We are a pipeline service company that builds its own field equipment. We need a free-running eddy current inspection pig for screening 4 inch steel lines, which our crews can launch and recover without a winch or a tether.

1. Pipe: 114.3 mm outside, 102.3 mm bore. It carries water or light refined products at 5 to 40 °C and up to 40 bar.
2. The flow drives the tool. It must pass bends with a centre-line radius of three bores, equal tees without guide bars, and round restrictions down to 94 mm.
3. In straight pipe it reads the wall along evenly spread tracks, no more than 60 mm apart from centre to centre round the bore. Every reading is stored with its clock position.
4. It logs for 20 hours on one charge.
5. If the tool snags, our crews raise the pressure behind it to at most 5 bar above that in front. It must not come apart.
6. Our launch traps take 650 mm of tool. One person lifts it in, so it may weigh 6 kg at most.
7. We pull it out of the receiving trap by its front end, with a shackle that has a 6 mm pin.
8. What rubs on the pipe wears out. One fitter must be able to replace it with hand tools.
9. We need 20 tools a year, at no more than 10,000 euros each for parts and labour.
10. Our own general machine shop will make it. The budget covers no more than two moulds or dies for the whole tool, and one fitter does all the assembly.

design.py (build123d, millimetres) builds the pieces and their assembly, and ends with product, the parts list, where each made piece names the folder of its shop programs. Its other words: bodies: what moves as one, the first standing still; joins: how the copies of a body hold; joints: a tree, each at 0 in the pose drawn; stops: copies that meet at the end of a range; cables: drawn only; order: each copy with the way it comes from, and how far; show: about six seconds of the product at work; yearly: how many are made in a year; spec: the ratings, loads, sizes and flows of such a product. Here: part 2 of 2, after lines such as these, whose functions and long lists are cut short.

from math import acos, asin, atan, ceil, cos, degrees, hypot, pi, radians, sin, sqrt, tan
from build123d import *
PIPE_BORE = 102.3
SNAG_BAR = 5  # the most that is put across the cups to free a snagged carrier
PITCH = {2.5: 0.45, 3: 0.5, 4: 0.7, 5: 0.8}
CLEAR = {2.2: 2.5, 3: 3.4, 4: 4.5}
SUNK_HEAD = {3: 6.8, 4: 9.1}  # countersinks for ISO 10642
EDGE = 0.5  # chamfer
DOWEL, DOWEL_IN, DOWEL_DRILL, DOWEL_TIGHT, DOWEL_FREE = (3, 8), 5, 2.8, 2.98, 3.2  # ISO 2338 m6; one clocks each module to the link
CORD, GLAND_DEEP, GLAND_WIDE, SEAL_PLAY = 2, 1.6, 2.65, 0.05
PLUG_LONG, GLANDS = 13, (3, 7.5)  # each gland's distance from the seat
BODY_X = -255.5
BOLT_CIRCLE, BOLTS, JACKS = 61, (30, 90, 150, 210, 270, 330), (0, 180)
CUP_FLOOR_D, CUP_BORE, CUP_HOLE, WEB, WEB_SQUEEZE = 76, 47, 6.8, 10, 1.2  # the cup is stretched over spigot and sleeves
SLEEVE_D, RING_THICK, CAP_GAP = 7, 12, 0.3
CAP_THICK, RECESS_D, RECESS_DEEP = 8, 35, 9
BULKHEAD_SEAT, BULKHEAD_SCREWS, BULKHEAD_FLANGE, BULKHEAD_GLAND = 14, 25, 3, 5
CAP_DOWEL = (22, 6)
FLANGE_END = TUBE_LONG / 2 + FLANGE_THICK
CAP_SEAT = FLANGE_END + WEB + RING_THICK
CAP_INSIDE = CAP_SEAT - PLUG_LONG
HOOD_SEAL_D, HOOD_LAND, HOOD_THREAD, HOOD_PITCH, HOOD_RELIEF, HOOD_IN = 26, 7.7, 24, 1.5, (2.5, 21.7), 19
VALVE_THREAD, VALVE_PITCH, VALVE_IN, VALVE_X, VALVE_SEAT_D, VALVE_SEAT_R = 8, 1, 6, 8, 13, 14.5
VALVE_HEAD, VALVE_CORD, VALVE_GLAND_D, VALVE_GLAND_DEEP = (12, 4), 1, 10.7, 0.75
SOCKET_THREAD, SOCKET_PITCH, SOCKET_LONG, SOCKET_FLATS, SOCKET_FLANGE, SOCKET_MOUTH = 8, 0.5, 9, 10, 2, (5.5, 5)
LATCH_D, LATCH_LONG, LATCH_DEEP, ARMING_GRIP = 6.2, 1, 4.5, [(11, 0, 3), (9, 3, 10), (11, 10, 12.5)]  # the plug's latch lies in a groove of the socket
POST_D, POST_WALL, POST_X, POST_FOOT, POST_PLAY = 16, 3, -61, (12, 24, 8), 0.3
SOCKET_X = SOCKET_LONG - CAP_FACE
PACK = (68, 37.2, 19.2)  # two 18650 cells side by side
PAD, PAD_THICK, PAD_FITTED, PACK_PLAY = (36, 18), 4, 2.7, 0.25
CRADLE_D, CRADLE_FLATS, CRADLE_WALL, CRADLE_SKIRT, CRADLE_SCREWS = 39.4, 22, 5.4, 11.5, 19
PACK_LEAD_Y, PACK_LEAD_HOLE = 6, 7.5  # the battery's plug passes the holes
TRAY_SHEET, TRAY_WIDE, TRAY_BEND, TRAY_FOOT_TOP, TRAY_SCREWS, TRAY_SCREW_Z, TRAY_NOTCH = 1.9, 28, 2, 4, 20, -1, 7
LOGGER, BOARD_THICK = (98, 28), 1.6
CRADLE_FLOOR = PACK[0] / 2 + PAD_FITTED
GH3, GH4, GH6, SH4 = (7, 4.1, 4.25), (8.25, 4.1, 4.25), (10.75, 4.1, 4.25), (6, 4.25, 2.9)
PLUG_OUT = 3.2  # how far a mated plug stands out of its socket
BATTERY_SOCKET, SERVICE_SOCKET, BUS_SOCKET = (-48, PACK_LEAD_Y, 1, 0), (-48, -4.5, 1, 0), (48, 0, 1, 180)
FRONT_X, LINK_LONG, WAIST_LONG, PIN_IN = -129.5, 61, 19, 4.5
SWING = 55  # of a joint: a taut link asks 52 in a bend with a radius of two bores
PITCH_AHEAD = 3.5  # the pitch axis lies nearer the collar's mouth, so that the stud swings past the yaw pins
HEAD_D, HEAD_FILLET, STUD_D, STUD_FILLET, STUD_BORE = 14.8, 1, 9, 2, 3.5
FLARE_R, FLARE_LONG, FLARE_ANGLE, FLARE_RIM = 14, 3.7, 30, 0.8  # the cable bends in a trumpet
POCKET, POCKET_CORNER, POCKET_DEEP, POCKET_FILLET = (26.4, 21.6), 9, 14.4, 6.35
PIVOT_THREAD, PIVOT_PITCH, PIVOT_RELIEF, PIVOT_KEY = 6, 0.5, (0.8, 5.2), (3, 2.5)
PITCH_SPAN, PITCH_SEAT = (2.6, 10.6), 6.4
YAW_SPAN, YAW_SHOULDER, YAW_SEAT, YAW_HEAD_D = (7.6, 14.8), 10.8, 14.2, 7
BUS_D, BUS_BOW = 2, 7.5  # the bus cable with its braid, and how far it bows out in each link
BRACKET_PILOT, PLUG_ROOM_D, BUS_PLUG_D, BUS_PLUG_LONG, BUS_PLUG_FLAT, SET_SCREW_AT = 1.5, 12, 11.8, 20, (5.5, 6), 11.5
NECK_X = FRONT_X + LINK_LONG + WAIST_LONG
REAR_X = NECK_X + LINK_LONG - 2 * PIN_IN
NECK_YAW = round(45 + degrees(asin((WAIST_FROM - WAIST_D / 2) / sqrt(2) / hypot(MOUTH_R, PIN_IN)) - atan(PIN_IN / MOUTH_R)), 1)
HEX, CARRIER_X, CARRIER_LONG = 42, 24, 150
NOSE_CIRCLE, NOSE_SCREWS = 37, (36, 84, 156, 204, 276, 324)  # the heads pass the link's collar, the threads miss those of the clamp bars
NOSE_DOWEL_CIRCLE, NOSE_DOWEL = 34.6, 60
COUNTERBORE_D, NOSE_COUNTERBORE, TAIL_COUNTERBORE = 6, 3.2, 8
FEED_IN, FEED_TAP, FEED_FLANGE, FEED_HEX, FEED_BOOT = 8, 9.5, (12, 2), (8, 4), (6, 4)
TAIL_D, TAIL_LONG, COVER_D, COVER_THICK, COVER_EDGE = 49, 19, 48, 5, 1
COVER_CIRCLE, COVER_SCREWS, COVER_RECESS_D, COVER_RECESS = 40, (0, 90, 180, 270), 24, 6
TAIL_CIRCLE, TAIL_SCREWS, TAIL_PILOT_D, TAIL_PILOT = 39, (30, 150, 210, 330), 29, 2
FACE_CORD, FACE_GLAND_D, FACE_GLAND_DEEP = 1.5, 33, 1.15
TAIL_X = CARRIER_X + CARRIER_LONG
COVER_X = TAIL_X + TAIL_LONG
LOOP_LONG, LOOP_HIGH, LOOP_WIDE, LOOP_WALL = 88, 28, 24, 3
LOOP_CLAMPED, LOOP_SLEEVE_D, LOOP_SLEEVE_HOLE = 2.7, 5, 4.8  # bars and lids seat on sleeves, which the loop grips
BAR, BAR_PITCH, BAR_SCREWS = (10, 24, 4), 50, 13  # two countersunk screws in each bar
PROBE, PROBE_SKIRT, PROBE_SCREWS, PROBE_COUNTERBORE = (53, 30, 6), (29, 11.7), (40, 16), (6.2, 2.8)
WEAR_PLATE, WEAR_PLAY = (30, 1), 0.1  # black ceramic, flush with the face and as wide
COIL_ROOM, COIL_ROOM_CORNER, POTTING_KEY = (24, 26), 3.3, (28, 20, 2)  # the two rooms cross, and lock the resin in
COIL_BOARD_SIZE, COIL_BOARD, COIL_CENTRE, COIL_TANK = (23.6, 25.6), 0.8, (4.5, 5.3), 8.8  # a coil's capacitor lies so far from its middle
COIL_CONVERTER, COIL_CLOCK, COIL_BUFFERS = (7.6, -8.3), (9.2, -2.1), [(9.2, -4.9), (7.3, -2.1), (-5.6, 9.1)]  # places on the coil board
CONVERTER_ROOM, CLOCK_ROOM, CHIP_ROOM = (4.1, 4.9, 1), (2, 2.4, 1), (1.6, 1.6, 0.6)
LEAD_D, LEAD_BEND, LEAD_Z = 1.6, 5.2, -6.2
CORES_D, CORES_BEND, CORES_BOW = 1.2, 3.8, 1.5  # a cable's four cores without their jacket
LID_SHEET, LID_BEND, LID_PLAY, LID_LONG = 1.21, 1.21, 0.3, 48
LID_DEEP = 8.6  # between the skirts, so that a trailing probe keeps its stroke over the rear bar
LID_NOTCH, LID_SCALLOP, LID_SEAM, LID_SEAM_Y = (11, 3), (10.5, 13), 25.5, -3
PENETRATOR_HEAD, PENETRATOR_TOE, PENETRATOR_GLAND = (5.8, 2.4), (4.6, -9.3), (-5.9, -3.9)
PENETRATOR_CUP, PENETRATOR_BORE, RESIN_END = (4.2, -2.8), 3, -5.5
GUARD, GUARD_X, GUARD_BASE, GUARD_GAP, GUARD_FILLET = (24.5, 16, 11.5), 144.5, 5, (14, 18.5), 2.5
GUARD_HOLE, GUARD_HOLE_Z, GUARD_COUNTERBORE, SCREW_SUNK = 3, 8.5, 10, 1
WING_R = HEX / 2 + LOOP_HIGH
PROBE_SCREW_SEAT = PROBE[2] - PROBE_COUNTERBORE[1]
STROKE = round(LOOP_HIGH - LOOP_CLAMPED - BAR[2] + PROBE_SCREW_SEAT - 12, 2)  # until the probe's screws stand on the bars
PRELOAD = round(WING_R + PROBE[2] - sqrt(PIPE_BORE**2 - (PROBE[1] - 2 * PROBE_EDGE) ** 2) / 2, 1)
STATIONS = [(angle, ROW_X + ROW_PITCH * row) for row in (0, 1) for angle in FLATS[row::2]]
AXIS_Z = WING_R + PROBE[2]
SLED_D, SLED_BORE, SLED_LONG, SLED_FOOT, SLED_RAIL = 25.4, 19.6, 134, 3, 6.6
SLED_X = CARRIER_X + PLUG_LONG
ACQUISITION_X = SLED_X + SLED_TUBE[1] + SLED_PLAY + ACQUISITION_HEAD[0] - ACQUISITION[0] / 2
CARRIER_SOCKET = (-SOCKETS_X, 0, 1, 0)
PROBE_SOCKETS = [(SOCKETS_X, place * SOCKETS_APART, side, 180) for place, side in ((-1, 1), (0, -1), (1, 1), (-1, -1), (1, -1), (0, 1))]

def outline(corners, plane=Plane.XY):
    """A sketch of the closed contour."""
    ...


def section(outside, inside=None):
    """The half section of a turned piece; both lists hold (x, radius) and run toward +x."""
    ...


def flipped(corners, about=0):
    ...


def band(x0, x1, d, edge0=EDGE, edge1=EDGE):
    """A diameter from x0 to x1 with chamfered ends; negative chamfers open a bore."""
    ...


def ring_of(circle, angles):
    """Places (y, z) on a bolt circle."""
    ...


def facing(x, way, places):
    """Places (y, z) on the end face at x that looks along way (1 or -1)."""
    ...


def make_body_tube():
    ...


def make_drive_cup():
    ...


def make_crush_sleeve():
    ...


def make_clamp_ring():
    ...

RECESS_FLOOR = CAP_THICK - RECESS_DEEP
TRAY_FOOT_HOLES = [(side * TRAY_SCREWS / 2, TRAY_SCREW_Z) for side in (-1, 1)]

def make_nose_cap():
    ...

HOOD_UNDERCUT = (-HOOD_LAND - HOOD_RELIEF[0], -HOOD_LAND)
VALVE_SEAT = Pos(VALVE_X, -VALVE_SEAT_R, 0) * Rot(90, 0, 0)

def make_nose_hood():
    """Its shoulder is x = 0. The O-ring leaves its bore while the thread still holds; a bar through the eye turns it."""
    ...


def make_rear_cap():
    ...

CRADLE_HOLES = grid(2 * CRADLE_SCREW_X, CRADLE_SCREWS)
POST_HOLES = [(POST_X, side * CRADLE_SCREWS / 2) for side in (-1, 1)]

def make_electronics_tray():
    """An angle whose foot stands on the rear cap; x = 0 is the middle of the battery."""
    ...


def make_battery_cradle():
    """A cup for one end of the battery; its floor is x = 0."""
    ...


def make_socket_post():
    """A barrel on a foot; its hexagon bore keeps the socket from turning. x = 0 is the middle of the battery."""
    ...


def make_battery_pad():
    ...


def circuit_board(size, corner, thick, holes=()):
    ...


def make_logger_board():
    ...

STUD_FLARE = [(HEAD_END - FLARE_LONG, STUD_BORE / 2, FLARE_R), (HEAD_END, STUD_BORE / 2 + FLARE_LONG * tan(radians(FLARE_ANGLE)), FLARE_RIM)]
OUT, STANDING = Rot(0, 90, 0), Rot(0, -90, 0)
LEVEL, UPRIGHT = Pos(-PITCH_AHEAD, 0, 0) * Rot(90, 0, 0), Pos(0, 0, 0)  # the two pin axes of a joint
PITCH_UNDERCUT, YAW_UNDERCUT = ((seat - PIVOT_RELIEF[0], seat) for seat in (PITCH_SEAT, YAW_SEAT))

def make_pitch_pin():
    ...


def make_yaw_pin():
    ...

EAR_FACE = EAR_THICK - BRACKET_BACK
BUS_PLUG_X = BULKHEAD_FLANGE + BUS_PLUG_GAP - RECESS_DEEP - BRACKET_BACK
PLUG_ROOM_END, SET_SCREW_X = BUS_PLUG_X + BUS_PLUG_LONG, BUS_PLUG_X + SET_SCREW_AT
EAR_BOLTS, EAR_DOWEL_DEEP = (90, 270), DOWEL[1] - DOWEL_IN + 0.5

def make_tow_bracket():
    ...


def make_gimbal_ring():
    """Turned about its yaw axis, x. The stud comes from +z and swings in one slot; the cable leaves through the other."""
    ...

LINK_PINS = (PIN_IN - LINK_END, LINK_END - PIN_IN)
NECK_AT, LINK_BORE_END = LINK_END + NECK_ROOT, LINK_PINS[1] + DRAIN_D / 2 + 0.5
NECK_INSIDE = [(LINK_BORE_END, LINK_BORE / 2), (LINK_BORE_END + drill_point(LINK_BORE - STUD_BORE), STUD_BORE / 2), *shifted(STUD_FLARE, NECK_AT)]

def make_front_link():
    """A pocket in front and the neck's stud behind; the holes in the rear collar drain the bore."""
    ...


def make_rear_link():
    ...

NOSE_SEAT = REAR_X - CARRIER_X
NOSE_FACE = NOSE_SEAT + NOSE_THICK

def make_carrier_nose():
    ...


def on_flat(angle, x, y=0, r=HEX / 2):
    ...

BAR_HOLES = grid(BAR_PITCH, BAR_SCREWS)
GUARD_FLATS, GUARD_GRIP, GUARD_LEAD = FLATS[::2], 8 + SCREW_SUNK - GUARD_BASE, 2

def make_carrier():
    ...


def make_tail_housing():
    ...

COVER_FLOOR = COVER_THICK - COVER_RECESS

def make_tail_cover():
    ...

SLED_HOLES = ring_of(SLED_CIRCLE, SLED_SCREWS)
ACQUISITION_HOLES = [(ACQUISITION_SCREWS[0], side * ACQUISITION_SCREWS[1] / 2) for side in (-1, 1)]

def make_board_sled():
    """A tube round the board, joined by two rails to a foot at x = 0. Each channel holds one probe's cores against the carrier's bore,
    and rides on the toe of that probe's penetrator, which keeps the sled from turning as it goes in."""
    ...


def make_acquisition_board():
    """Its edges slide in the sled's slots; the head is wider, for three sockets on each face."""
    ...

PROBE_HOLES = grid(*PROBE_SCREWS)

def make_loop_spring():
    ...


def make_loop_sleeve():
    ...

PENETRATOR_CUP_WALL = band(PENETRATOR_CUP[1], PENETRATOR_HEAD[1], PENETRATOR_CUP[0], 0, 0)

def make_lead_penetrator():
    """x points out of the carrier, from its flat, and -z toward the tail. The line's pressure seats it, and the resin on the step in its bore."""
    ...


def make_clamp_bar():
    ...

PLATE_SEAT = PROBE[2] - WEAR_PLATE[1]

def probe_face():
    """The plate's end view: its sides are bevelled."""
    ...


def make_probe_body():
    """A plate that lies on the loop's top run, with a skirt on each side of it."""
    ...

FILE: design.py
def resin_room(top):
    with BuildPart() as room:
        with BuildSketch():
            RectangleRounded(*POTTING_KEY[:2], COIL_ROOM_CORNER)
        extrude(amount=POTTING_KEY[2])
        with BuildSketch(Plane.XY.offset(POTTING_KEY[2])):
            RectangleRounded(*COIL_ROOM, COIL_ROOM_CORNER)
        extrude(amount=top - POTTING_KEY[2])
    return room.part


def make_coil_board():
    return circuit_board(COIL_BOARD_SIZE, COIL_ROOM_CORNER, COIL_BOARD)


LID_WALL_X = PROBE_SKIRT[0] / 2 + LID_PLAY
LID_SLOT_Z, LID_SLOT = -7.3, 3  # the rear foot and wall pass over the lead


def make_probe_lid():
    """A hat of sheet: its feet clamp the loop to the probe's wings."""
    foot, crown, outer = -LOOP_CLAMPED, -LID_DEEP, LID_BEND + LID_SHEET
    near = [(LID_WALL_X, crown, LID_BEND), (LID_WALL_X, foot, outer), (LID_LONG / 2, foot)]
    far = [(LID_WALL_X + LID_SHEET, crown - LID_SHEET, outer), (LID_WALL_X + LID_SHEET, foot - LID_SHEET, LID_BEND), (LID_LONG / 2, foot - LID_SHEET)]
    with BuildPart() as lid:
        extrude(outline(flipped(near) + near + far[::-1] + flipped(far)[::-1], Plane.XZ), LOOP_WIDE / 2, both=True)
        with BuildSketch(Plane.XY.offset(crown)):
            with Locations((0, -LOOP_WIDE / 2)):
                Rectangle(LID_NOTCH[0], 2 * LID_NOTCH[1])
            with Locations((0, LID_SCALLOP[1])):
                Circle(LID_SCALLOP[0] / 2)
        extrude(amount=-LID_SHEET, mode=Mode.SUBTRACT)
        with Locations((0, LID_SEAM_Y, crown - LID_SHEET)):
            Box(LID_SEAM, 0.15, 0.6, mode=Mode.SUBTRACT)
        with Locations([(x, y, foot) for x, y in PROBE_HOLES]):
            Hole(CLEAR[3] / 2, LID_SHEET + 0.5)
        with Locations((0, 0, LID_SLOT_Z)):
            Box(LID_LONG, LID_SLOT, -LID_SLOT_Z, align=(Align.MIN, Align.CENTER, Align.MIN), mode=Mode.SUBTRACT)
    return lid.part


GUARD_SLOT = [(-GUARD_GAP[1] / 2, GUARD[2]), (-GUARD_GAP[0] / 2, GUARD_BASE, GUARD_FILLET), (GUARD_GAP[0] / 2, GUARD_BASE, GUARD_FILLET), (GUARD_GAP[1] / 2, GUARD[2])]


def make_guard_bracket():
    with BuildPart() as guard:
        Box(*GUARD, align=(Align.CENTER, Align.CENTER, Align.MIN))
        extrude(outline(GUARD_SLOT, Plane.XZ), GUARD[1], both=True, mode=Mode.SUBTRACT)
        with Locations((0, 0, GUARD_BASE)):
            Hole(GUARD_COUNTERBORE / 2, SCREW_SUNK)
        with Locations((0, 0, GUARD_BASE - SCREW_SUNK)):
            CounterSinkHole(CLEAR[4] / 2, SUNK_HEAD[4] / 2, GUARD_BASE, 90)
        with Locations(facing(0, 1, [(0, GUARD_HOLE_Z)])):
            Hole(GUARD_HOLE / 2)
    return guard.part


# Bought pieces

def round_piece(steps, key=None):
    """Diameters (d, z0, z1) on one axis, with a hexagon socket (across flats, deep) in the top."""
    with BuildPart() as piece:
        for d, z0, z1 in steps:
            with Locations((0, 0, z0)):
                Cylinder(d / 2, z1 - z0, align=(Align.CENTER, Align.CENTER, Align.MIN))
        if key:
            extrude(key_socket(key[0], steps[-1][2]), -key[1], mode=Mode.SUBTRACT)
    return piece.part


def key_socket(flats, z):
    with BuildSketch(Plane.XY.offset(z)) as sketch:
        RegularPolygon(flats / 2, 6, major_radius=False)
    return sketch.sketch


def screw(d, long, head, key, tip=None):
    """head: corners (radius, z) from the shank to the top; key: the socket's size and depth."""
    tip, top = tip or 0.12 * d, head[-1][1]
    with BuildPart() as piece:
        revolve(outline([(0, -long), (max(d / 2 - tip, 0.2), -long), (d / 2, tip - long), *head, (0, top)], Plane.XZ), Axis.Z)
        extrude(key_socket(key[0], top), -key[1], mode=Mode.SUBTRACT)
    return piece.part


def make_cap_screw(d, long):
    r, key = {3: (2.75, 2.5), 4: (3.5, 3)}[d]
    return screw(d, long, [(d / 2, 0), (r, 0), (r, 0.9 * d), (r - 0.09 * d, d)], (key, 0.55 * d))


def make_sunk_screw(d, long):
    return screw(d, long, [(d / 2, -0.62 * d), (1.12 * d, 0)], ({3: 2, 4: 2.5}[d], 0.44 * d), 0.1 * d)


def make_button_screw():
    return screw(3, 12, [(1.5, 0), (2.85, 0), (2.85, 0.25), (2.6, 0.66), (2, 1.25), (1.25, 1.65)], (2, 1))


def make_tapping_screw():
    return screw(2.2, 6.5, [(1.1, 0), (2.1, 0), (2.1, 1.06), (1.4, 1.83)], (1.5, 1), 1.76)


def make_nut(d, flats, high, edge):
    corner = flats / 2 / cos(radians(30))
    with BuildPart() as nut:
        extrude(key_socket(flats, 0), high)
        revolve(outline([(d / 2, 0), (flats / 2, 0), (corner, edge), (corner, high - edge), (flats / 2, high), (d / 2, high)], Plane.XZ), Axis.Z, mode=Mode.INTERSECT)
    return nut.part


def make_lock_nut():
    with BuildPart() as nut:
        add(make_nut(3, 5.5, 2.4, 0.34))
        revolve(outline([(1.5, 2.4), (2.6, 2.4), (2, 3.7), (1.5, 3.7)], Plane.XZ), Axis.Z)
    return nut.part


def make_set_screw():
    return screw(3, 6, [(1.5, 0)], (1.5, 2))


def make_dowel():
    with BuildPart() as dowel:
        Cylinder(DOWEL[0] / 2, DOWEL[1], align=(Align.CENTER, Align.CENTER, Align.MIN))
        chamfer(dowel.edges().filter_by(GeomType.CIRCLE), 0.3)
    return dowel.part


def make_o_ring(bore, cord):
    with BuildPart() as ring:
        Torus((bore + cord) / 2, cord / 2)
    return ring.part


def make_battery_pack():
    with BuildPart() as pack:
        with BuildSketch(Plane.YZ):
            SlotOverall(*PACK[1:])
        extrude(amount=PACK[0] / 2, both=True)
    return pack.part


def make_bulkhead_connector():
    with BuildPart() as connector:
        add(round_piece([(BULKHEAD_SEAT - 0.05, -10, 0), (RECESS_D - 1.5, 0, BULKHEAD_FLANGE), (9, BULKHEAD_FLANGE, BULKHEAD_FLANGE + 6)]))
        with GridLocations(BULKHEAD_SCREWS, 0, 2, 1):
            Hole(CLEAR[4] / 2)
        with BuildSketch(Plane.XY.offset(-BULKHEAD_GLAND)):
            Circle(BULKHEAD_SEAT / 2)
            Circle(BULKHEAD_SEAT / 2 - FACE_GLAND_DEEP, mode=Mode.SUBTRACT)
        extrude(amount=0.7 * FACE_CORD, both=True, mode=Mode.SUBTRACT)
    return connector.part


def fitting(steps, hexagons):
    """A round piece with hexagons (across flats, z0, z1) for a spanner."""
    with BuildPart() as piece:
        add(round_piece(steps))
        for flats, z0, z1 in hexagons:
            extrude(key_socket(flats, z0), z1 - z0)
    return piece.part


def make_service_socket():
    with BuildPart() as socket:
        add(fitting([(SOCKET_THREAD, 0, SOCKET_LONG)], [(SOCKET_FLATS, -SOCKET_FLANGE, 0)]))
        with Locations((0, 0, SOCKET_LONG)):
            Hole(SOCKET_MOUTH[0] / 2, SOCKET_MOUTH[1])
        with Locations((0, 0, SOCKET_LONG - LATCH_DEEP)):
            Cylinder(LATCH_D / 2, LATCH_LONG, align=(Align.CENTER, Align.CENTER, Align.MIN), mode=Mode.SUBTRACT)
    return socket.part


def make_arming_plug():
    """A pull on the grip frees the latch."""
    d, deep = SOCKET_MOUTH
    with BuildPart() as plug:
        add(round_piece([(d, -deep, 0), *ARMING_GRIP]))
        with Locations((0, 0, -LATCH_DEEP)):
            Cone(d / 2, LATCH_D / 2, LATCH_LONG, align=(Align.CENTER, Align.CENTER, Align.MIN))
        with Locations(Rot(180, 0, 0)):
            Cylinder(d / 2 - 0.5, deep, align=(Align.CENTER, Align.CENTER, Align.MIN), mode=Mode.SUBTRACT)
    return plug.part


def valve_gland():
    with BuildSketch() as sketch:
        Circle(VALVE_GLAND_D / 2)
        Circle(VALVE_THREAD / 2, mode=Mode.SUBTRACT)
    return sketch.sketch


def make_relief_valve():
    with BuildPart() as valve:
        add(round_piece([(VALVE_THREAD, -VALVE_IN, 0), (VALVE_HEAD[0], 0, VALVE_HEAD[1])], key=(4, 2.5)))
        extrude(valve_gland(), VALVE_GLAND_DEEP, mode=Mode.SUBTRACT)
    return valve.part


def make_bus_plug():
    r = BUS_PLUG_D / 2
    with BuildPart() as plug:
        revolve(outline([(5, 0), (r, 0), (r, BUS_PLUG_LONG - EDGE), (r - EDGE, BUS_PLUG_LONG), (0, BUS_PLUG_LONG), (0, 6), (4.5, 6), (4.5, EDGE)], Plane.XZ), Axis.Z)
        with Locations((BUS_PLUG_FLAT[0], 0, SET_SCREW_AT)):
            Box(r, BUS_PLUG_D, BUS_PLUG_FLAT[1], align=(Align.MIN, Align.CENTER, Align.CENTER), mode=Mode.SUBTRACT)
    return plug.part


def make_bus_penetrator():
    """Its pins are sealed in glass, and the cable is moulded on to its wet end."""
    (flange, thick), (flats, high) = FEED_FLANGE, FEED_HEX
    with BuildPart() as penetrator:
        add(fitting([(FEED_BOOT[0], -FEED_IN - FEED_BOOT[1], -FEED_IN), (VALVE_THREAD, -FEED_IN, 0), (flange, 0, thick)], [(flats, thick, thick + high)]))
        extrude(valve_gland(), VALVE_GLAND_DEEP, mode=Mode.SUBTRACT)
    return penetrator.part


def make_lead_potting():
    """The lead's jacket ends in the cup; below it each core is bared and soldered solid, so that nothing creeps along the strands."""
    with BuildPart() as resin:
        revolve(section(band(RESIN_END, PENETRATOR_CUP[1], PENETRATOR_BORE, 0, 0) + PENETRATOR_CUP_WALL), Axis.X)
    return resin.part


def make_board_plug(size):
    """A JST socket with its plug; the socket's mouth is x = 0 and looks toward -x."""
    wide, deep, high = size
    with BuildPart() as plug:
        Box(deep, wide, high, align=(Align.MIN, Align.CENTER, Align.MIN))
        with Locations((0, 0, high / 2)):
            Box(PLUG_OUT, wide - 1.5, high - 0.8, align=(Align.MAX, Align.CENTER, Align.CENTER))
    return plug.part


POTTING_TOP = PLATE_SEAT - COIL_BOARD


def make_potting():
    u, v = COIL_CENTRE
    chips = [(u, v), (-u, -v), (u, v - COIL_TANK), (COIL_TANK - u, -v), *COIL_BUFFERS]
    with BuildPart() as resin:
        add(resin_room(POTTING_TOP))
        Hole(LEAD_D / 2)
        for room, places in ((CONVERTER_ROOM, [COIL_CONVERTER]), (CLOCK_ROOM, [COIL_CLOCK]), (CHIP_ROOM, chips)):
            with Locations([(x, -y, POTTING_TOP) for x, y in places]):
                Box(*room, align=(Align.CENTER, Align.CENTER, Align.MAX), mode=Mode.SUBTRACT)
    return resin.part


def make_wear_plate():
    with BuildPart() as plate:
        with Locations((0, 0, PLATE_SEAT)):
            Box(WEAR_PLATE[0], PROBE[1], WEAR_PLATE[1], align=(Align.CENTER, Align.CENTER, Align.MIN))
        extrude(probe_face(), WEAR_PLATE[0], both=True, mode=Mode.INTERSECT)
    return plate.part


# Places

def at(x):
    return Pos(x, 0, AXIS_Z)


def probe_at(angle, x):
    return at(0) * on_flat(angle, x, 0, WING_R)


def socket_at(board, socket):
    x, y, side, turn = socket
    return board * Pos(x, y, BOARD_THICK * (side > 0)) * Rot(90 - 90 * side, 0, turn)


def gland_places(closure, seat=0):
    return [closure * Pos(seat - deep - GLAND_WIDE / 2, 0, 0) * Rot(0, 90, 0) for deep in GLANDS]


def pin_pair(stud, axis):
    return [stud * axis * Rot(turn, 0, 0) * STANDING for turn in (0, 180)]


ABOUT = Rot(0, 0, 180)
BODY = at(BODY_X)
NOSE_CAP, REAR_CAP = BODY * ABOUT * Pos(CAP_SEAT, 0, 0), BODY * Pos(CAP_SEAT, 0, 0)
HOOD, SERVICE = NOSE_CAP * Pos(CAP_THICK, 0, 0), BODY * Pos(SOCKET_X, 0, 0) * STANDING * Rot(0, 0, 90)
CUPS = [BODY * Pos(x, 0, 0) for x in (-FLANGE_END - WEB, FLANGE_END)]
LOGGER_AT = BODY * Pos(0, 0, CRADLE_FLATS / 2)
CARRIER_NOSE, COVER = at(REAR_X) * ABOUT, at(COVER_X)
VALVES = [HOOD * VALVE_SEAT, COVER * Pos(COVER_FLOOR, 0, 0) * OUT]
ACQUISITION_AT = at(ACQUISITION_X) * Pos(0, 0, -BOARD_THICK / 2)
PROBES = [probe_at(*station) for station in STATIONS]
LOOPS = [probe * Pos(0, 0, -LOOP_HIGH) for probe in PROBES]
LOOP_SLEEVES = [(0, BAR_HOLES), (LOOP_HIGH - LOOP_CLAMPED, PROBE_HOLES)]
ENTRIES = [loop * Pos(BAR_PITCH / 2, 0, 0) for loop in LOOPS]
GUARDS = [at(0) * on_flat(angle, GUARD_X) for angle in GUARD_FLATS]
DOWELS = [REAR_CAP * facing(CAP_THICK, 1, [CAP_DOWEL])[0], at(CARRIER_X) * facing(0, -1, ring_of(NOSE_DOWEL_CIRCLE, [NOSE_DOWEL]))[0]]
STUDS = (at(FRONT_X), at(NECK_X), CARRIER_NOSE)
FEED = at(SLED_X) * OUT
UNDER = Rot(180, 0, 0)

if __name__ == "__main__":
    cup, sleeve, clamp_ring, cradle, pad = make_drive_cup(), make_crush_sleeve(), make_clamp_ring(), make_battery_cradle(), make_battery_pad()
    gimbal, loop, bar, guard = make_gimbal_ring(), make_loop_spring(), make_clamp_bar(), make_guard_bracket()
    probe, lid, coil_board, potting = make_probe_body(), make_probe_lid(), make_coil_board(), make_potting()
    cap_screw, ear_screw, bulkhead_screw = make_cap_screw(4, 35), make_cap_screw(4, 40), make_cap_screw(4, 8)
    short_screw, tail_screw, cover_screw, tapping = make_cap_screw(3, 8), make_cap_screw(3, 16), make_cap_screw(4, 12), make_tapping_screw()
    bar_screw, probe_screw, guard_screw, nut = make_sunk_screw(3, 12), make_button_screw(), make_sunk_screw(4, 8), make_lock_nut()
    pitch_pin, yaw_pin, dowel, wear_plate = make_pitch_pin(), make_yaw_pin(), make_dowel(), make_wear_plate()
    body_seal, carrier_seal = make_o_ring(36.5, CORD), make_o_ring(22.5, CORD)
    loop_sleeve, penetrator, lead_potting, penetrator_seal = make_loop_sleeve(), make_lead_penetrator(), make_lead_potting(), make_o_ring(4.5, FACE_CORD)
    valve, valve_seal = make_relief_valve(), make_o_ring(VALVE_THREAD, VALVE_CORD)
    probe_connector, bus_socket = make_board_plug(SH4), make_board_plug(GH4)
    rear_bolts = [a for a in BOLTS if a not in EAR_BOLTS]
    assembly = Compound(children=[
        BODY * make_body_tube(),  # Body tube-1
        *[place * cup for place in CUPS],  # Drive cup
        *[place * Pos(0, y, z) * sleeve for place in CUPS for y, z in ring_of(BOLT_CIRCLE, BOLTS)],  # Crush sleeve
        *[place * Pos(-RING_THICK, 0, 0) * clamp_ring for place in (NOSE_CAP, REAR_CAP)],  # Clamp ring
        NOSE_CAP * make_nose_cap(),  # Nose cap-1
        REAR_CAP * make_rear_cap(),  # Rear cap-1
        *[place * body_seal for cap in (NOSE_CAP, REAR_CAP) for place in gland_places(cap)],  # Body seal
        *[cap * place * cap_screw for cap, bolts in ((NOSE_CAP, BOLTS), (REAR_CAP, rear_bolts)) for place in facing(CAP_THICK, 1, ring_of(BOLT_CIRCLE, bolts))],  # Cap screw
        HOOD * make_nose_hood(),  # Nose hood-1
        gland_places(HOOD)[0] * carrier_seal,  # Hood seal-1
        *[place * valve for place in VALVES],  # Relief valve
        *[place * Pos(0, 0, VALVE_GLAND_DEEP / 2) * valve_seal for place in VALVES],  # Valve seal
        BODY * make_socket_post(),  # Socket post-1
        SERVICE * make_service_socket(),  # Service socket-1
        SERVICE * Pos(0, 0, POST_WALL) * make_nut(SOCKET_THREAD, 13, 4, 0.8),  # Socket nut-1
        SERVICE * Pos(0, 0, SOCKET_LONG) * make_arming_plug(),  # Arming plug-1
        REAR_CAP * Pos(RECESS_FLOOR, 0, 0) * OUT * make_bulkhead_connector(),  # Bulkhead connector-1
        REAR_CAP * Pos(RECESS_FLOOR - BULKHEAD_GLAND, 0, 0) * OUT * make_o_ring(11.5, FACE_CORD),  # Bulkhead seal-1
        *[REAR_CAP * place * bulkhead_screw for place in facing(RECESS_FLOOR + BULKHEAD_FLANGE, 1, ring_of(BULKHEAD_SCREWS, JACKS))],  # Bulkhead screw
        at(FRONT_X + BUS_PLUG_X) * OUT * make_bus_plug(),  # Bus plug-1
        at(FRONT_X + SET_SCREW_X) * UNDER * Pos(0, 0, BUS_PLUG_FLAT[0] + 6) * make_set_screw(),  # Plug screw-1
        *[place * Pos(0, 0, -DOWEL_IN) * dowel for place in DOWELS],  # Dowel
        BODY * make_electronics_tray(),  # Electronics tray-1
        *[BODY * place * short_screw for place in facing(CAP_INSIDE - TRAY_SHEET, -1, TRAY_FOOT_HOLES)],  # Tray screw
        *[BODY * turn * Pos(CRADLE_FLOOR, 0, 0) * cradle for turn in (Rot(0, 0, 0), ABOUT)],  # Battery cradle
        *[BODY * turn * Pos(CRADLE_FLOOR - PAD_THICK, 0, 0) * Rot(90, 90, 0) * pad for turn in (Rot(0, 0, 0), ABOUT)],  # Battery pad
        BODY * make_battery_pack(),  # Battery pack-1
        *[BODY * Pos(x, y, -CRADLE_FLATS / 2 - TRAY_SHEET) * UNDER * tapping for x, y in CRADLE_HOLES],  # Cradle screw
        *[BODY * Pos(x, y, -CRADLE_FLATS / 2 - TRAY_SHEET) * UNDER * tapping for x, y in POST_HOLES],  # Post screw
        LOGGER_AT * make_logger_board(),  # Logger board-1
        *[board * Pos(x, y, BOARD_THICK) * tapping for board, holes in ((LOGGER_AT, CRADLE_HOLES), (ACQUISITION_AT, ACQUISITION_HOLES)) for x, y in holes],  # Board screw

        socket_at(LOGGER_AT, BATTERY_SOCKET) * make_board_plug(GH3),  # Battery connector-1
        socket_at(LOGGER_AT, SERVICE_SOCKET) * make_board_plug(GH6),  # Service connector-1
        *[place * bus_socket for place in (socket_at(LOGGER_AT, BUS_SOCKET), socket_at(ACQUISITION_AT, CARRIER_SOCKET))],  # Bus connector
        at(FRONT_X) * make_tow_bracket(),  # Tow bracket-1
        *[at(FRONT_X) * place * ear_screw for place in facing(EAR_FACE, 1, ring_of(BOLT_CIRCLE, EAR_BOLTS))],  # Bracket screw
        *[stud * STANDING * gimbal for stud in STUDS],  # Gimbal ring
        *[place * pitch_pin for stud in STUDS for place in pin_pair(stud, LEVEL)],  # Pitch pin
        *[place * yaw_pin for stud in STUDS for place in pin_pair(stud, UPRIGHT)],  # Yaw pin
        at(FRONT_X - LINK_PINS[0]) * make_front_link(),  # Front link-1
        at(NECK_X - LINK_PINS[0]) * make_rear_link(),  # Rear link-1
        CARRIER_NOSE * make_carrier_nose(),  # Carrier nose-1
        FEED * make_bus_penetrator(),  # Bus penetrator-1
        FEED * Pos(0, 0, VALVE_GLAND_DEEP / 2) * valve_seal,  # Bus seal-1
        *[CARRIER_NOSE * place * short_screw for place in facing(NOSE_FACE - NOSE_COUNTERBORE, 1, ring_of(NOSE_CIRCLE, NOSE_SCREWS))],  # Nose screw
        *[place * carrier_seal for place in gland_places(CARRIER_NOSE, NOSE_SEAT) + gland_places(COVER)],  # Carrier seal
        at(CARRIER_X) * make_carrier(),  # Carrier-1
        at(TAIL_X + FACE_GLAND_DEEP / 2) * OUT * make_o_ring(TAIL_PILOT_D, FACE_CORD),  # Tail seal-1
        at(TAIL_X) * make_tail_housing(),  # Tail housing-1
        *[at(TAIL_X) * place * tail_screw for place in facing(TAIL_LONG - TAIL_COUNTERBORE, 1, ring_of(TAIL_CIRCLE, TAIL_SCREWS))],  # Tail screw
        COVER * make_tail_cover(),  # Tail cover-1
        *[COVER * place * cover_screw for place in facing(COVER_THICK, 1, ring_of(COVER_CIRCLE, COVER_SCREWS))],  # Cover screw
        at(SLED_X) * make_board_sled(),  # Board sled-1
        *[at(SLED_X) * place * short_screw for place in facing(SLED_FOOT, 1, SLED_HOLES)],  # Sled screw
        ACQUISITION_AT * make_acquisition_board(),  # Acquisition board-1
        *[socket_at(ACQUISITION_AT, socket) * probe_connector for socket in PROBE_SOCKETS],  # Probe connector
        *[place * STANDING * penetrator for place in ENTRIES],  # Lead penetrator
        *[place * STANDING * lead_potting for place in ENTRIES],  # Lead potting
        *[place * Pos(0, 0, sum(PENETRATOR_GLAND) / 2) * penetrator_seal for place in ENTRIES],  # Penetrator seal
        *[place * loop for place in LOOPS],  # Loop spring
        *[place * Pos(x, y, z) * STANDING * loop_sleeve for z, holes in LOOP_SLEEVES for place in LOOPS for x, y in holes],  # Loop sleeve
        *[place * Pos(end * BAR_PITCH / 2, 0, LOOP_CLAMPED) * bar for place in LOOPS for end in (-1, 1)],  # Clamp bar
        *[place * Pos(x, y, LOOP_CLAMPED + BAR[2]) * bar_screw for place in LOOPS for x, y in BAR_HOLES],  # Clamp screw
        *[place * probe for place in PROBES],  # Probe body
        *[place * wear_plate for place in PROBES],  # Wear plate
        *[place * Pos(0, 0, PLATE_SEAT) * UNDER * coil_board for place in PROBES],  # Coil board
        *[place * potting for place in PROBES],  # Potting
        *[place * lid for place in PROBES],  # Probe lid
        *[place * Pos(x, y, PROBE_SCREW_SEAT) * probe_screw for place in PROBES for x, y in PROBE_HOLES],  # Probe screw
        *[place * Pos(x, y, -LOOP_CLAMPED - LID_SHEET) * UNDER * Rot(0, 0, 90) * nut for place in PROBES for x, y in PROBE_HOLES],  # Probe nut
        *[place * guard for place in GUARDS],  # Guard bracket
        *[place * Pos(0, 0, GUARD_BASE - SCREW_SUNK) * guard_screw for place in GUARDS],  # Guard screw
    ])


# The product

def copies(name, first, last=None):
    return [f"{name}-{k}" for k in range(first, (last or first) + 1)]


def of_station(name, k, each=1):
    return copies(name, each * k + 1, each * (k + 1))


def spot(place, x=0, y=0, z=0):
    return [round(v, 3) for v in (place * Pos(x, y, z)).position]


def way(place, x=0, y=0, z=0):
    return [round(v, 5) for v in (place * Pos(x, y, z)).position - place.position]


def made(name, material, finish, **more):
    return {name: {"folder": name.lower().replace(" ", "_"), "material": material, "finish": finish, **more}}


def thread(male, d, pitch, start, end):
    return {"male": male, "d": d, "pitch": pitch, "from": start, "to": end}


def yaw_holes(x):
    return [thread(False, PIVOT_THREAD, PIVOT_PITCH, [x, 0, side * YAW_SEAT], [x, 0, side * POCKET[1] / 2]) for side in (1, -1)]


def pitch_holes(x=0):
    return [thread(False, PIVOT_THREAD, PIVOT_PITCH, [x - PITCH_AHEAD, side * PITCH_SEAT, 0], [x - PITCH_AHEAD, side * STUD_BORE / 2, 0]) for side in (1, -1)]


STEEL, TOW_STEEL, ALUMINIUM, BRIGHT = "stainless steel 316", "stainless steel 420", "aluminium 6061-T6", "stainless steel"
SERVICE_PAIR = "keyed push-pull connector, 6 poles, 2 A: panel socket M8x0.5 and shorting plug with finger grip"
AFT, FORE, UP, DOWN = [1, 0, 0], [-1, 0, 0], [0, 0, 1], [0, 0, -1]

pieces = {
    **made("Body tube", STEEL, BRIGHT), **made("Crush sleeve", STEEL, BRIGHT), **made("Clamp ring", STEEL, BRIGHT), **made("Rear cap", STEEL, BRIGHT),
    **made("Nose cap", STEEL, BRIGHT, threads=[thread(False, HOOD_THREAD, HOOD_PITCH, [0, 0, 0], [-PLUG_LONG, 0, 0])]),
    **made("Nose hood", STEEL, BRIGHT, threads=[thread(True, HOOD_THREAD, HOOD_PITCH, [HOOD_UNDERCUT[0], 0, 0], [-HOOD_IN, 0, 0])]),
    **made("Drive cup", "rubber", "#1f66b8 plastic"), **made("Loop spring", "TPU", "#e2861f plastic"),
    **made("Tow bracket", TOW_STEEL, BRIGHT, threads=pitch_holes()), **made("Carrier nose", TOW_STEEL, BRIGHT, threads=pitch_holes()),
    **made("Front link", TOW_STEEL, BRIGHT, threads=yaw_holes(LINK_PINS[0]) + pitch_holes(NECK_AT)),
    **made("Rear link", TOW_STEEL, BRIGHT, threads=[each for x in LINK_PINS for each in yaw_holes(x)]),
    **made("Pitch pin", TOW_STEEL, BRIGHT, threads=[thread(True, PIVOT_THREAD, PIVOT_PITCH, [PITCH_UNDERCUT[0], 0, 0], [PITCH_SPAN[0], 0, 0])]),
    **made("Yaw pin", TOW_STEEL, BRIGHT, threads=[thread(True, PIVOT_THREAD, PIVOT_PITCH, [YAW_UNDERCUT[0], 0, 0], [YAW_SHOULDER, 0, 0])]),
    **made("Gimbal ring", "phosphor bronze", "bronze"),
    # The loops alone bear the carrier, so its hull is light; it is anodised clear.
    **made("Carrier", ALUMINIUM, "aluminium"), **made("Tail housing", ALUMINIUM, "aluminium"), **made("Tail cover", ALUMINIUM, "aluminium"),
    **made("Lead penetrator", STEEL, BRIGHT),
    **made("Clamp bar", STEEL, BRIGHT), **made("Guard bracket", STEEL, BRIGHT), **made("Probe lid", STEEL, BRIGHT), **made("Loop sleeve", STEEL, BRIGHT),
    **made("Probe body", "PPS-GF40", "black plastic"),
    **made("Electronics tray", "aluminium 5052-H32", "aluminium"), **made("Battery cradle", "PA12", "white plastic"),
    **made("Battery pad", "foam", "dark grey plastic"), **made("Board sled", "PA12", "white plastic"), **made("Socket post", "PA12", "white plastic"),
    **made("Logger board", "FR4", "green plastic"), **made("Acquisition board", "FR4", "green plastic"), **made("Coil board", "FR4", "green plastic"),
    # Each screw that goes into metal, and each pitch and yaw pin (2.5 N m), gets thread lock. The bracket's two screws are A4-100, the others A4-70
    **{name: {"bought": size, "material": STEEL, "finish": BRIGHT} for name, size in {
        "Cap screw": "ISO4762 M4x35", "Bracket screw": "ISO4762 M4x40", "Bulkhead screw": "ISO4762 M4x8", "Cover screw": "ISO4762 M4x12",
        "Tray screw": "ISO4762 M3x8", "Nose screw": "ISO4762 M3x8", "Sled screw": "ISO4762 M3x8", "Tail screw": "ISO4762 M3x16",
        "Clamp screw": "ISO10642 M3x12", "Probe screw": "ISO7380 M3x12", "Guard screw": "ISO10642 M4x8", "Plug screw": "ISO4026 M3x6",
        "Socket nut": "ISO4035 M8x0.5", "Dowel": "ISO2338 3x8",
        "Cradle screw": "TAPPING 2.2x6.5", "Post screw": "TAPPING 2.2x6.5", "Board screw": "TAPPING 2.2x6.5"}.items()},
    "Probe nut": {"bought": "all-metal lock nut DIN 980 M3", "material": STEEL, "finish": BRIGHT, "grams": 0.5, "threads": [thread(False, 3, PITCH[3], [0, 0, 0], [0, 0, 3.7])]},
    **{name: {"bought": size, "material": "rubber FKM"} for name, size in {
        "Body seal": "ORING 36.5x2", "Carrier seal": "ORING 22.5x2", "Hood seal": "ORING 22.5x2", "Tail seal": "ORING 29x1.5",
        "Bulkhead seal": "ORING 11.5x1.5", "Penetrator seal": "ORING 4.5x1.5", "Valve seal": "ORING 8x1", "Bus seal": "ORING 8x1"}.items()},
    "Battery pack": {"bought": "Li-ion battery 2S1P 18650, 7.2 V 3.5 Ah, with protection board and thermistor", "finish": "blue plastic", "grams": 102},
    "Relief valve": {"bought": "subsea relief valve M8x1 with FKM seat: opens outward at 1 bar, holds 400 bar from outside", "material": STEEL, "finish": BRIGHT,
                     "grams": 5, "threads": [thread(True, VALVE_THREAD, VALVE_PITCH, [0, 0, 0], [0, 0, -VALVE_IN])]},
    "Service socket": {"bought": SERVICE_PAIR, "material": "brass C360", "finish": "nickel", "grams": 4,
                       "threads": [thread(True, SOCKET_THREAD, SOCKET_PITCH, [0, 0, 0], [0, 0, SOCKET_LONG])]},
    "Arming plug": {"bought": SERVICE_PAIR, "finish": "red plastic", "grams": 2},
    "Bulkhead connector": {"bought": "flanged bulkhead connector, 4 poles, 3 A, 100 bar", "material": STEEL, "finish": "blackened steel", "grams": 28},
    "Bus plug": {"bought": "keyed push-on subsea cable plug, potted on its cable, 4 poles, 3 A, 100 bar", "finish": "black plastic", "grams": 6},
    "Bus penetrator": {"bought": "glass-sealed bulkhead penetrator M8x1, moulded on 2 mm cable, with wire tail, 4 poles, 1 A, 100 bar open face", "material": STEEL,
                       "finish": BRIGHT, "grams": 6, "threads": [thread(True, VALVE_THREAD, VALVE_PITCH, [0, 0, 0], [0, 0, -FEED_IN])]},
    "Battery connector": {"bought": "JST GH socket and plug, 3 poles, 1 A", "finish": "white plastic", "grams": 0.3},
    "Bus connector": {"bought": "JST GH socket and plug, 4 poles, 1 A", "finish": "white plastic", "grams": 0.3},
    "Service connector": {"bought": "JST GH socket and plug, 6 poles, 1 A", "finish": "white plastic", "grams": 0.4},
    "Probe connector": {"bought": "JST SH socket and plug, 4 poles, 1 A", "finish": "white plastic", "grams": 0.2},
    "Potting": {"bought": "epoxy potting resin", "finish": "black plastic", "grams": 2.8},
    "Lead potting": {"bought": "epoxy potting resin", "finish": "black plastic", "grams": 0.1},
    "Wear plate": {"bought": "black zirconia wear tile 30 x 29 x 1, two edges bevelled", "finish": "black plastic", "grams": 5},
}

PROBE_BODIES = [f"probe {k + 1}" for k in range(6)]
Y_AXIS, NEAR = [0, 1, 0], [0, -1, 0]

bodies = {
    "drive module": ["Body tube-1"],
    "front ring": ["Gimbal ring-1"],
    "front link": ["Front link-1", *copies("Yaw pin", 1, 2), *copies("Pitch pin", 3, 4)],
    "neck ring": ["Gimbal ring-2"],
    "rear link": ["Rear link-1", *copies("Yaw pin", 3, 6)],
    "rear ring": ["Gimbal ring-3"],
    "carrier": ["Carrier-1", "Carrier nose-1", "Bus penetrator-1", "Bus seal-1", "Tail seal-1", "Tail housing-1", "Tail cover-1", "Relief valve-2", "Board sled-1",
                "Acquisition board-1", "Bus connector-2", "Dowel-2", "Valve seal-2", *copies("Pitch pin", 5, 6), *copies("Board screw", 5, 6),
                *[copy for name, count in {"Nose screw": 6, "Carrier seal": 4, "Tail screw": 4, "Cover screw": 4, "Sled screw": 2, "Probe connector": 6,
                                           "Lead penetrator": 6, "Lead potting": 6, "Penetrator seal": 6, "Loop spring": 6, "Loop sleeve": 24, "Clamp bar": 12,
                                           "Clamp screw": 24, "Guard bracket": 3, "Guard screw": 3}.items() for copy in copies(name, 1, count)]],
    **{body: [copy for name, each in {"Probe body": 1, "Wear plate": 1, "Coil board": 1, "Potting": 1, "Probe lid": 1, "Probe screw": 4, "Probe nut": 4}.items()
              for copy in of_station(name, k, each)] + of_station("Loop sleeve", 6 + k, 4) for k, body in enumerate(PROBE_BODIES)},
}

# The lock nuts are tacked to the lids, where no spanner reaches them.
joins = [
    ["Dowel-1", "Rear cap-1", "press"], ["Dowel-2", "Carrier-1", "press"], ["Arming plug-1", "Service socket-1", "snap"],
    *[[socket, "Logger board-1", "solder"] for socket in ("Battery connector-1", "Service connector-1", "Bus connector-1")],
    *[[socket, "Acquisition board-1", "solder"] for socket in ("Bus connector-2", *copies("Probe connector", 1, 6))],
    *[[f"{one}-{k}", f"{other}-{k}", "glue"] for k in range(1, 7) for one in ("Potting", "Wear plate") for other in ("Probe body", "Coil board")],
    *[[f"Lead potting-{k}", f"Lead penetrator-{k}", "glue"] for k in range(1, 7)],
    *[[nut, f"Probe lid-{k + 1}", "weld"] for k in range(6) for nut in of_station("Probe nut", k, 4)],
]

# Every axis is passive: the bends of the pipe swing the link, and its wall presses the probes in.
HINGES = [("front pitch", "drive module", "front ring", FRONT_X - PITCH_AHEAD, Y_AXIS, SWING, ["Front link-1", "Tow bracket-1"]),
          ("front yaw", "front ring", "front link", FRONT_X, UP, SWING, ["Front link-1", "Tow bracket-1"]),
          ("neck pitch", "front link", "neck ring", NECK_X - PITCH_AHEAD, Y_AXIS, SWING, ["Gimbal ring-2", "Front link-1"]),
          ("neck yaw", "neck ring", "rear link", NECK_X, UP, NECK_YAW, ["Rear link-1", "Front link-1"]),
          ("rear yaw", "rear link", "rear ring", REAR_X, UP, SWING, ["Carrier nose-1", "Rear link-1"]),
          ("rear pitch", "rear ring", "carrier", REAR_X + PITCH_AHEAD, Y_AXIS, SWING, ["Carrier nose-1", "Rear link-1"])]
joints = [
    *[{"name": name, "type": "hinge", "on": on, "moves": moves, "at": spot(at(x)), "axis": axis, "range": [-swing, swing], "holds_by": "load", "lifted": True}
      for name, on, moves, x, axis, swing, _ in HINGES],
    # A probe has no guide: it also tilts and trails a little on its loop
    *[{"name": body, "type": "slide", "on": "carrier", "moves": body, "at": spot(place, (LOOP_LONG - LOOP_WALL) / 2, 0, -LOOP_HIGH / 2),
       "axis": way(place, z=-1), "range": [0, STROKE], "flexes": f"Loop spring-{k + 1}"} for k, (body, place) in enumerate(zip(PROBE_BODIES, PROBES))],
]
stops = [
    *[{"joint": name, "at": side * swing, "between": pair} for name, *_, swing, pair in HINGES for side in (-1, 1)],
    *[{"joint": body, "at": STROKE, "between": [f"Probe screw-{4 * k + 1}", f"Clamp bar-{2 * k + 1}"]} for k, body in enumerate(PROBE_BODIES)],
]


def via(body, place, point, heading):
    return [body, spot(place, *point), way(place, *heading)]


def plug_end(body, board, socket, size, heading=AFT):
    return via(body, socket_at(board, socket), (-PLUG_OUT, 0, size[2] / 2), heading)


def probe_lead(k):
    """From the coil board through the loop's top run, round its rear bend and under the clamp bar into the penetrator's resin."""
    body, probe, loop = PROBE_BODIES[k], PROBES[k], LOOPS[k]
    turn, foot = (BAR_PITCH + PENETRATOR_HEAD[0]) / 2 + 1, LOOP_CLAMPED / 2
    return [via(body, probe, (0, 0, POTTING_TOP), DOWN), via(body, probe, (0, 0, LEAD_Z + LEAD_BEND), DOWN),
            via(body, probe, (LEAD_BEND, 0, LEAD_Z), AFT), via(body, probe, (turn, 0, LEAD_Z), AFT),
            via("carrier", loop, (turn, 0, foot), FORE), via("carrier", loop, ((BAR_PITCH + PENETRATOR_CUP[0]) / 2, 0, foot), FORE)]


def lead_cores(k):
    """Out of the penetrator's toe, straight along the sled's channel, and in one turn behind the sled to the socket."""
    entry, level = ENTRIES[k], RESIN_END - CORES_BEND
    end = plug_end("carrier", ACQUISITION_AT, PROBE_SOCKETS[k], SH4, FORE)
    turn = (entry * Pos(end[1][0] - entry.position.X, 0, level)).position
    across = Vector(end[1]) - turn
    return [via("carrier", entry, (0, 0, RESIN_END), DOWN), via("carrier", entry, (CORES_BEND, 0, level), AFT), via("carrier", Pos(turn), (0, 0, 0), AFT),
            via("carrier", Pos(turn + across / 2), (across.length / 2, 0, 0), tuple(across.normalized())), end]


def bus_cores():
    """From the penetrator to the board, in a bow that lets the plug be mated."""
    start, end = via("carrier", FEED, (0, 0, FEED_FLANGE[1] + FEED_HEX[1]), UP), plug_end("carrier", ACQUISITION_AT, CARRIER_SOCKET, GH4)
    return [start, via("carrier", Pos((Vector(start[1]) + Vector(end[1])) / 2), (0, CORES_BOW, 0), AFT), end]


def service_cable():
    """Out of the post and up to the logger in an S."""
    start = Vector(POST_X - 5, 0, 0)
    run = Vector(SERVICE_SOCKET[0] - PLUG_OUT, SERVICE_SOCKET[1], CRADLE_FLATS / 2 + BOARD_THICK + GH6[2] / 2) - start
    steepest = 2 * run.normalized().X * run.normalized() - Vector(AFT)
    points = [((SOCKET_X + SOCKET_FLANGE, 0, 0), AFT), (tuple(start), AFT), (tuple(start + run / 2), tuple(steepest))]
    return [*[via("drive module", BODY, *point) for point in points], plug_end("drive module", LOGGER_AT, SERVICE_SOCKET, GH6)]


def battery_wire(pole):
    """Out through the front cradle and up to the logger."""
    x, y, top = BATTERY_SOCKET[0] - PLUG_OUT, PACK_LEAD_Y + 1.25 * pole, CRADLE_FLATS / 2 + BOARD_THICK + GH3[2] / 2
    return [via("drive module", BODY, *point) for point in (((-PACK[0] / 2, y, 0), FORE), ((x, y, 0), FORE), ((x - top / 2, y, top / 2), UP), ((x, y, top), AFT))]


def bus_cable():
    """Fast at both ends. It runs straight through each stud, and lies in a bow in each link, from which the joints draw as they swing."""
    flare = STUD_FLARE[0][0] - FLARE_R * tan(radians(FLARE_ANGLE / 2))
    front, neck, rear = FRONT_X + flare, NECK_X + flare, REAR_X - flare
    bore_end = FRONT_X - LINK_PINS[0] + NECK_INSIDE[1][0]
    points = [("drive module", FRONT_X + PLUG_ROOM_END, 0), ("drive module", front, 0), ("front link", (front + bore_end) / 2, BUS_BOW), ("front link", bore_end, 0),
              ("front link", neck, 0), ("rear link", (neck + rear) / 2, -BUS_BOW), ("carrier", rear, 0), ("carrier", SLED_X - FEED_IN - FEED_BOOT[1], 0)]
    return [via(body, at(x), (0, y, 0), AFT) for body, x, y in points]


# Rails: VBAT, 7.2 V from the battery, fused at 1 A, 0.15 A in work. The arming plug switches it on as VSW, which feeds the logger's
#   3.3 V regulator (0.08 A) and, through 10 ohms, a resettable fuse of 0.2 A and the bus cable, the acquisition board's 3.3 V regulator (0.07 A).
# Battery: 3 cores (plus, thermistor, minus) to logger J1. Service socket: 6 cores (charge, ground, arm, thermistor, UART) to logger J2;
#   the charger is outside (8.4 V, 0.8 A) and reads the thermistor.
# Bus: 4 cores (supply, ground, RS-485) from logger J3 through the bulkhead connector and the bus penetrator to acquisition J1.
#   In the link it is a high-flex polyurethane cable in an aramid braid.
# Probes 1 to 6: each holds its two coils, their capacitors and an inductance converter, and draws 8 mA. 4 cores (3.3 V behind
#   33 ohms, ground, I2C) run through its potted penetrator to a port of its own, acquisition J2 to J7.
# The inertial sensor and the sounder that confirms arming are on the logger.
# There is no motor, brake or stop button: the pig stops with the flow.
cables = [
    *[{"d": 1.1, "finish": f"{colour} rubber", "through": battery_wire(pole)} for pole, colour in ((1, "red"), (0, "white"), (-1, "black"))],
    {"d": 2, "finish": "black rubber", "through": service_cable()},
    {"d": 2, "finish": "black rubber", "through": [via("drive module", REAR_CAP, (RECESS_FLOOR - 10, 0, 0), FORE), plug_end("drive module", LOGGER_AT, BUS_SOCKET, GH4)]},
    {"d": BUS_D, "finish": "grey rubber", "through": bus_cable()}, {"d": CORES_D, "finish": "white plastic", "through": bus_cores()},
    *[{"d": LEAD_D, "finish": "#e2861f plastic", "through": probe_lead(k)} for k in range(6)],
    *[{"d": CORES_D, "finish": "white plastic", "through": lead_cores(k)} for k in range(6)],
]


def put(names, source=None, travel=30, **more):
    step = {"put": [names] if isinstance(names, str) else names, **more}
    return {**step, "from": source, "travel": travel} if source else step


def stretched_on(names):
    return put(names, in_place="opened")


def pins(name, first, axis):
    return [put(f"{name}-{first + k}", [sign * v for v in axis], 15) for k, sign in enumerate((1, -1))]


def station_groups(k):
    out, inward, n = way(PROBES[k], z=1), way(PROBES[k], z=-1), k + 1
    return [{"group": f"face {n}", "steps": [put(f"Wear plate-{n}"), put(f"Coil board-{n}", inward, 5)]},
            {"group": PROBE_BODIES[k], "steps": [put(f"Probe body-{n}"), put(f"@face {n}", out, 8), put(f"Potting-{n}", in_place="poured")]},
            {"group": f"lid {n}", "steps": [put(f"Probe lid-{n}"), put(of_station("Probe nut", k, 4), inward, 10)]},
            {"group": f"penetrator {n}", "steps": [put(f"Lead penetrator-{n}"), put(f"Lead potting-{n}", in_place="poured"), stretched_on(f"Penetrator seal-{n}")]},
            {"group": f"loop {n}", "steps": [put(f"Loop spring-{n}"), put(of_station("Loop sleeve", k, 4), inward, 8), put(of_station("Loop sleeve", 6 + k, 4), out, 8)]}]


def station_steps(k):
    """The lead is threaded through the loop's eyes before its penetrator is potted; the probe is held aside until the bars are screwed down."""
    place, n = PROBES[k], k + 1
    out, side = way(place, z=1), way(place, y=40)
    return [put(f"@penetrator {n}", out, 15), put(f"@loop {n}", out, 40),
            put(of_station("Clamp bar", k, 2), path=[out, side]), put(of_station("Clamp screw", k, 4), path=[way(place, z=13), side]),
            put(f"@{PROBE_BODIES[k]}", out, 25), put(f"@lid {n}", path=[way(place, z=-9.5), side]), put(of_station("Probe screw", k, 4), out, 20)]


order = [
    *[group for k in range(6) for group in station_groups(k)],
    *[{"group": f"valve {n}", "steps": [put(f"Relief valve-{n}"), stretched_on(f"Valve seal-{n}")]} for n in (1, 2)],
    {"group": "acquisition", "steps": [
        put("Acquisition board-1"), put(["Bus connector-2", *[f"Probe connector-{k + 1}" for k, s in enumerate(PROBE_SOCKETS) if s[2] > 0]], UP, 10),
        put([f"Probe connector-{k + 1}" for k, s in enumerate(PROBE_SOCKETS) if s[2] < 0], DOWN, 10)]},
    {"group": "tail", "steps": [put("Tail cover-1"), stretched_on(copies("Carrier seal", 3, 4))]},
    {"group": "feed", "steps": [put("Bus penetrator-1"), stretched_on("Bus seal-1")]},
    # The bus cable comes moulded on its penetrator; its free end is threaded forward through each piece of the link as that is added.
    {"group": "nose", "steps": [put("Carrier nose-1"), put("@feed", AFT, 15), put("Gimbal ring-3", FORE, 20), *pins("Pitch pin", 5, Y_AXIS),
                                stretched_on(copies("Carrier seal", 1, 2))]},
    {"group": "neck", "steps": [put("Front link-1"), put("Gimbal ring-2", AFT, 20), *pins("Pitch pin", 3, NEAR)]},
    {"group": "bracket", "steps": [put("Tow bracket-1"), put("Gimbal ring-1", AFT, 20), *pins("Pitch pin", 1, NEAR)]},
    # The cable is fed back into the bracket until it lies in its bows. Its cores are soldered to the plug outside, and lie coiled in the plug's resin.
    {"group": "link", "steps": [
        put("@nose"), put("Rear link-1", FORE, 20), *pins("Yaw pin", 5, UP), put("@neck", FORE, 20), *pins("Yaw pin", 3, UP),
        put("@bracket", FORE, 20), *pins("Yaw pin", 1, UP), put("Bus plug-1", FORE, 25), put("Plug screw-1", DOWN, 10),
        put("Board sled-1", AFT, 15), *[put(f"Sled screw-{k + 1}", path=[[9, 0, 0], [0, 0, 4 * z]]) for k, (_, z) in enumerate(SLED_HOLES)],
        put("@acquisition", AFT, 120), put(copies("Board screw", 5, 6), UP, 15)]},
    # The six leads are held taut out of the tail while the sled slides in along them. Their plugs are mated in the open tail; no wire goes to the cover.
    {"group": "carrier", "steps": [
        put("Carrier-1"), put("Dowel-2", FORE, 10), *[step for k in range(6) for step in station_steps(k)],
        *[step for k, place in enumerate(GUARDS) for step in (put(f"Guard bracket-{k + 1}", way(place, z=1), 45), put(f"Guard screw-{k + 1}", way(place, z=1), 45))],
        put("@link", FORE, 165), *[put(copies("Nose screw", first, first + 2), path=[[-15, 0, 0], [0, y, 0]]) for first, y in ((1, 60), (4, -60))],
        put("Tail seal-1", AFT, 10), put("Tail housing-1", AFT, 10), put(copies("Tail screw", 1, 4), AFT, 30),
        put("@tail", AFT, 20), put(copies("Cover screw", 1, 4), AFT, 15), put("@valve 2", AFT, 20)]},
    {"group": "logger", "steps": [put("Logger board-1"), put(["Battery connector-1", "Service connector-1", "Bus connector-1"], UP, 10)]},
    {"group": "bulkhead", "steps": [put("Bulkhead connector-1"), stretched_on("Bulkhead seal-1")]},
    {"group": "post", "steps": [put("Socket post-1"), put("Service socket-1", AFT, 40), put("Socket nut-1", FORE, 10)]},
    # All plugs of the logger are mated on the bench; no wire goes to the nose cap.
    {"group": "rear cap", "steps": [
        put("Rear cap-1"), put("Dowel-1", AFT, 10), stretched_on(copies("Body seal", 3, 4)), put("@bulkhead", AFT, 25), put(copies("Bulkhead screw", 1, 2), AFT, 20),
        put("Electronics tray-1", FORE, 15), put(copies("Tray screw", 1, 2), FORE, 145),
        put("Battery cradle-1", UP, 30), put(copies("Cradle screw", 3, 4), DOWN, 15), put("Battery pad-1", FORE, 20), put("Battery pack-1", FORE, 105),
        put("Battery pad-2", FORE, 20), put("Battery cradle-2", FORE, 45), put(copies("Cradle screw", 1, 2), DOWN, 15),
        put("@logger", UP, 15), put(copies("Board screw", 1, 4), UP, 15), put("@post", UP, 30), put(copies("Post screw", 1, 2), DOWN, 15)]},
    {"group": "nose cap", "steps": [put("Nose cap-1"), stretched_on(copies("Body seal", 1, 2))]},
    {"group": "hood", "steps": [put("Nose hood-1"), stretched_on("Hood seal-1"), put("@valve 1", Y_AXIS, 15)]},
    put("Body tube-1"), put("Drive cup-1", FORE, 50), put(copies("Crush sleeve", 1, 6), FORE, 25), put("Clamp ring-1", FORE, 20),
    put("Drive cup-2", AFT, 30), put(copies("Crush sleeve", 7, 12), AFT, 35), put("Clamp ring-2", AFT, 25),
    put("@rear cap", AFT, 180), put(copies("Cap screw", 7, 10), AFT, 40), put("@nose cap", FORE, 25), put(copies("Cap screw", 1, 6), FORE, 40),
    put("@carrier", AFT, 25), put(copies("Bracket screw", 1, 2), AFT, 45), put("Arming plug-1", FORE, 15), put("@hood", FORE, 35),
]


def probes_in(front, rear):
    return {body: (front, rear)[k // 3] for k, body in enumerate(PROBE_BODIES)}


show = [
    {"move": probes_in(PRELOAD, 0), "seconds": 0.5}, {"move": probes_in(PRELOAD, PRELOAD), "seconds": 0.5},
    {"move": probes_in(10, PRELOAD), "seconds": 0.4}, {"move": probes_in(PRELOAD, 10), "seconds": 0.4}, {"move": probes_in(PRELOAD, PRELOAD), "seconds": 0.4},
    {"move": {"front yaw": 50, "neck yaw": 10, "rear yaw": 40}, "seconds": 1.1}, {"move": {"front yaw": -40, "neck yaw": -25, "rear yaw": -30}, "seconds": 1.4},
    {"move": {"front yaw": 0, "neck yaw": 0, "rear yaw": 0, "front pitch": -40, "neck pitch": -25, "rear pitch": -30}, "seconds": 1.2},
    {"move": {"front pitch": 0, "neck pitch": 0, "rear pitch": 0}, "seconds": 1}, {"move": probes_in(0, 0), "seconds": 0.5},
]

product = {
    "name": "Eddy current pipeline inspection pig",
    "yearly": 20,
    "pieces": pieces, "bodies": bodies, "joins": joins, "joints": joints, "stops": stops, "cables": cables, "order": order, "show": show,
    # The tow load is that of a snagged carrier.
    "spec": {"grams": 5000, "volts": 7.2, "watts": 1.1, "run_hours": 20, "ip": 68,
             "loads": [{"on": "Carrier-1", "newtons": round(SNAG_BAR / 10 * pi / 4 * PIPE_BORE**2), "way": AFT, "at": spot(at(CARRIER_X))}]},
}
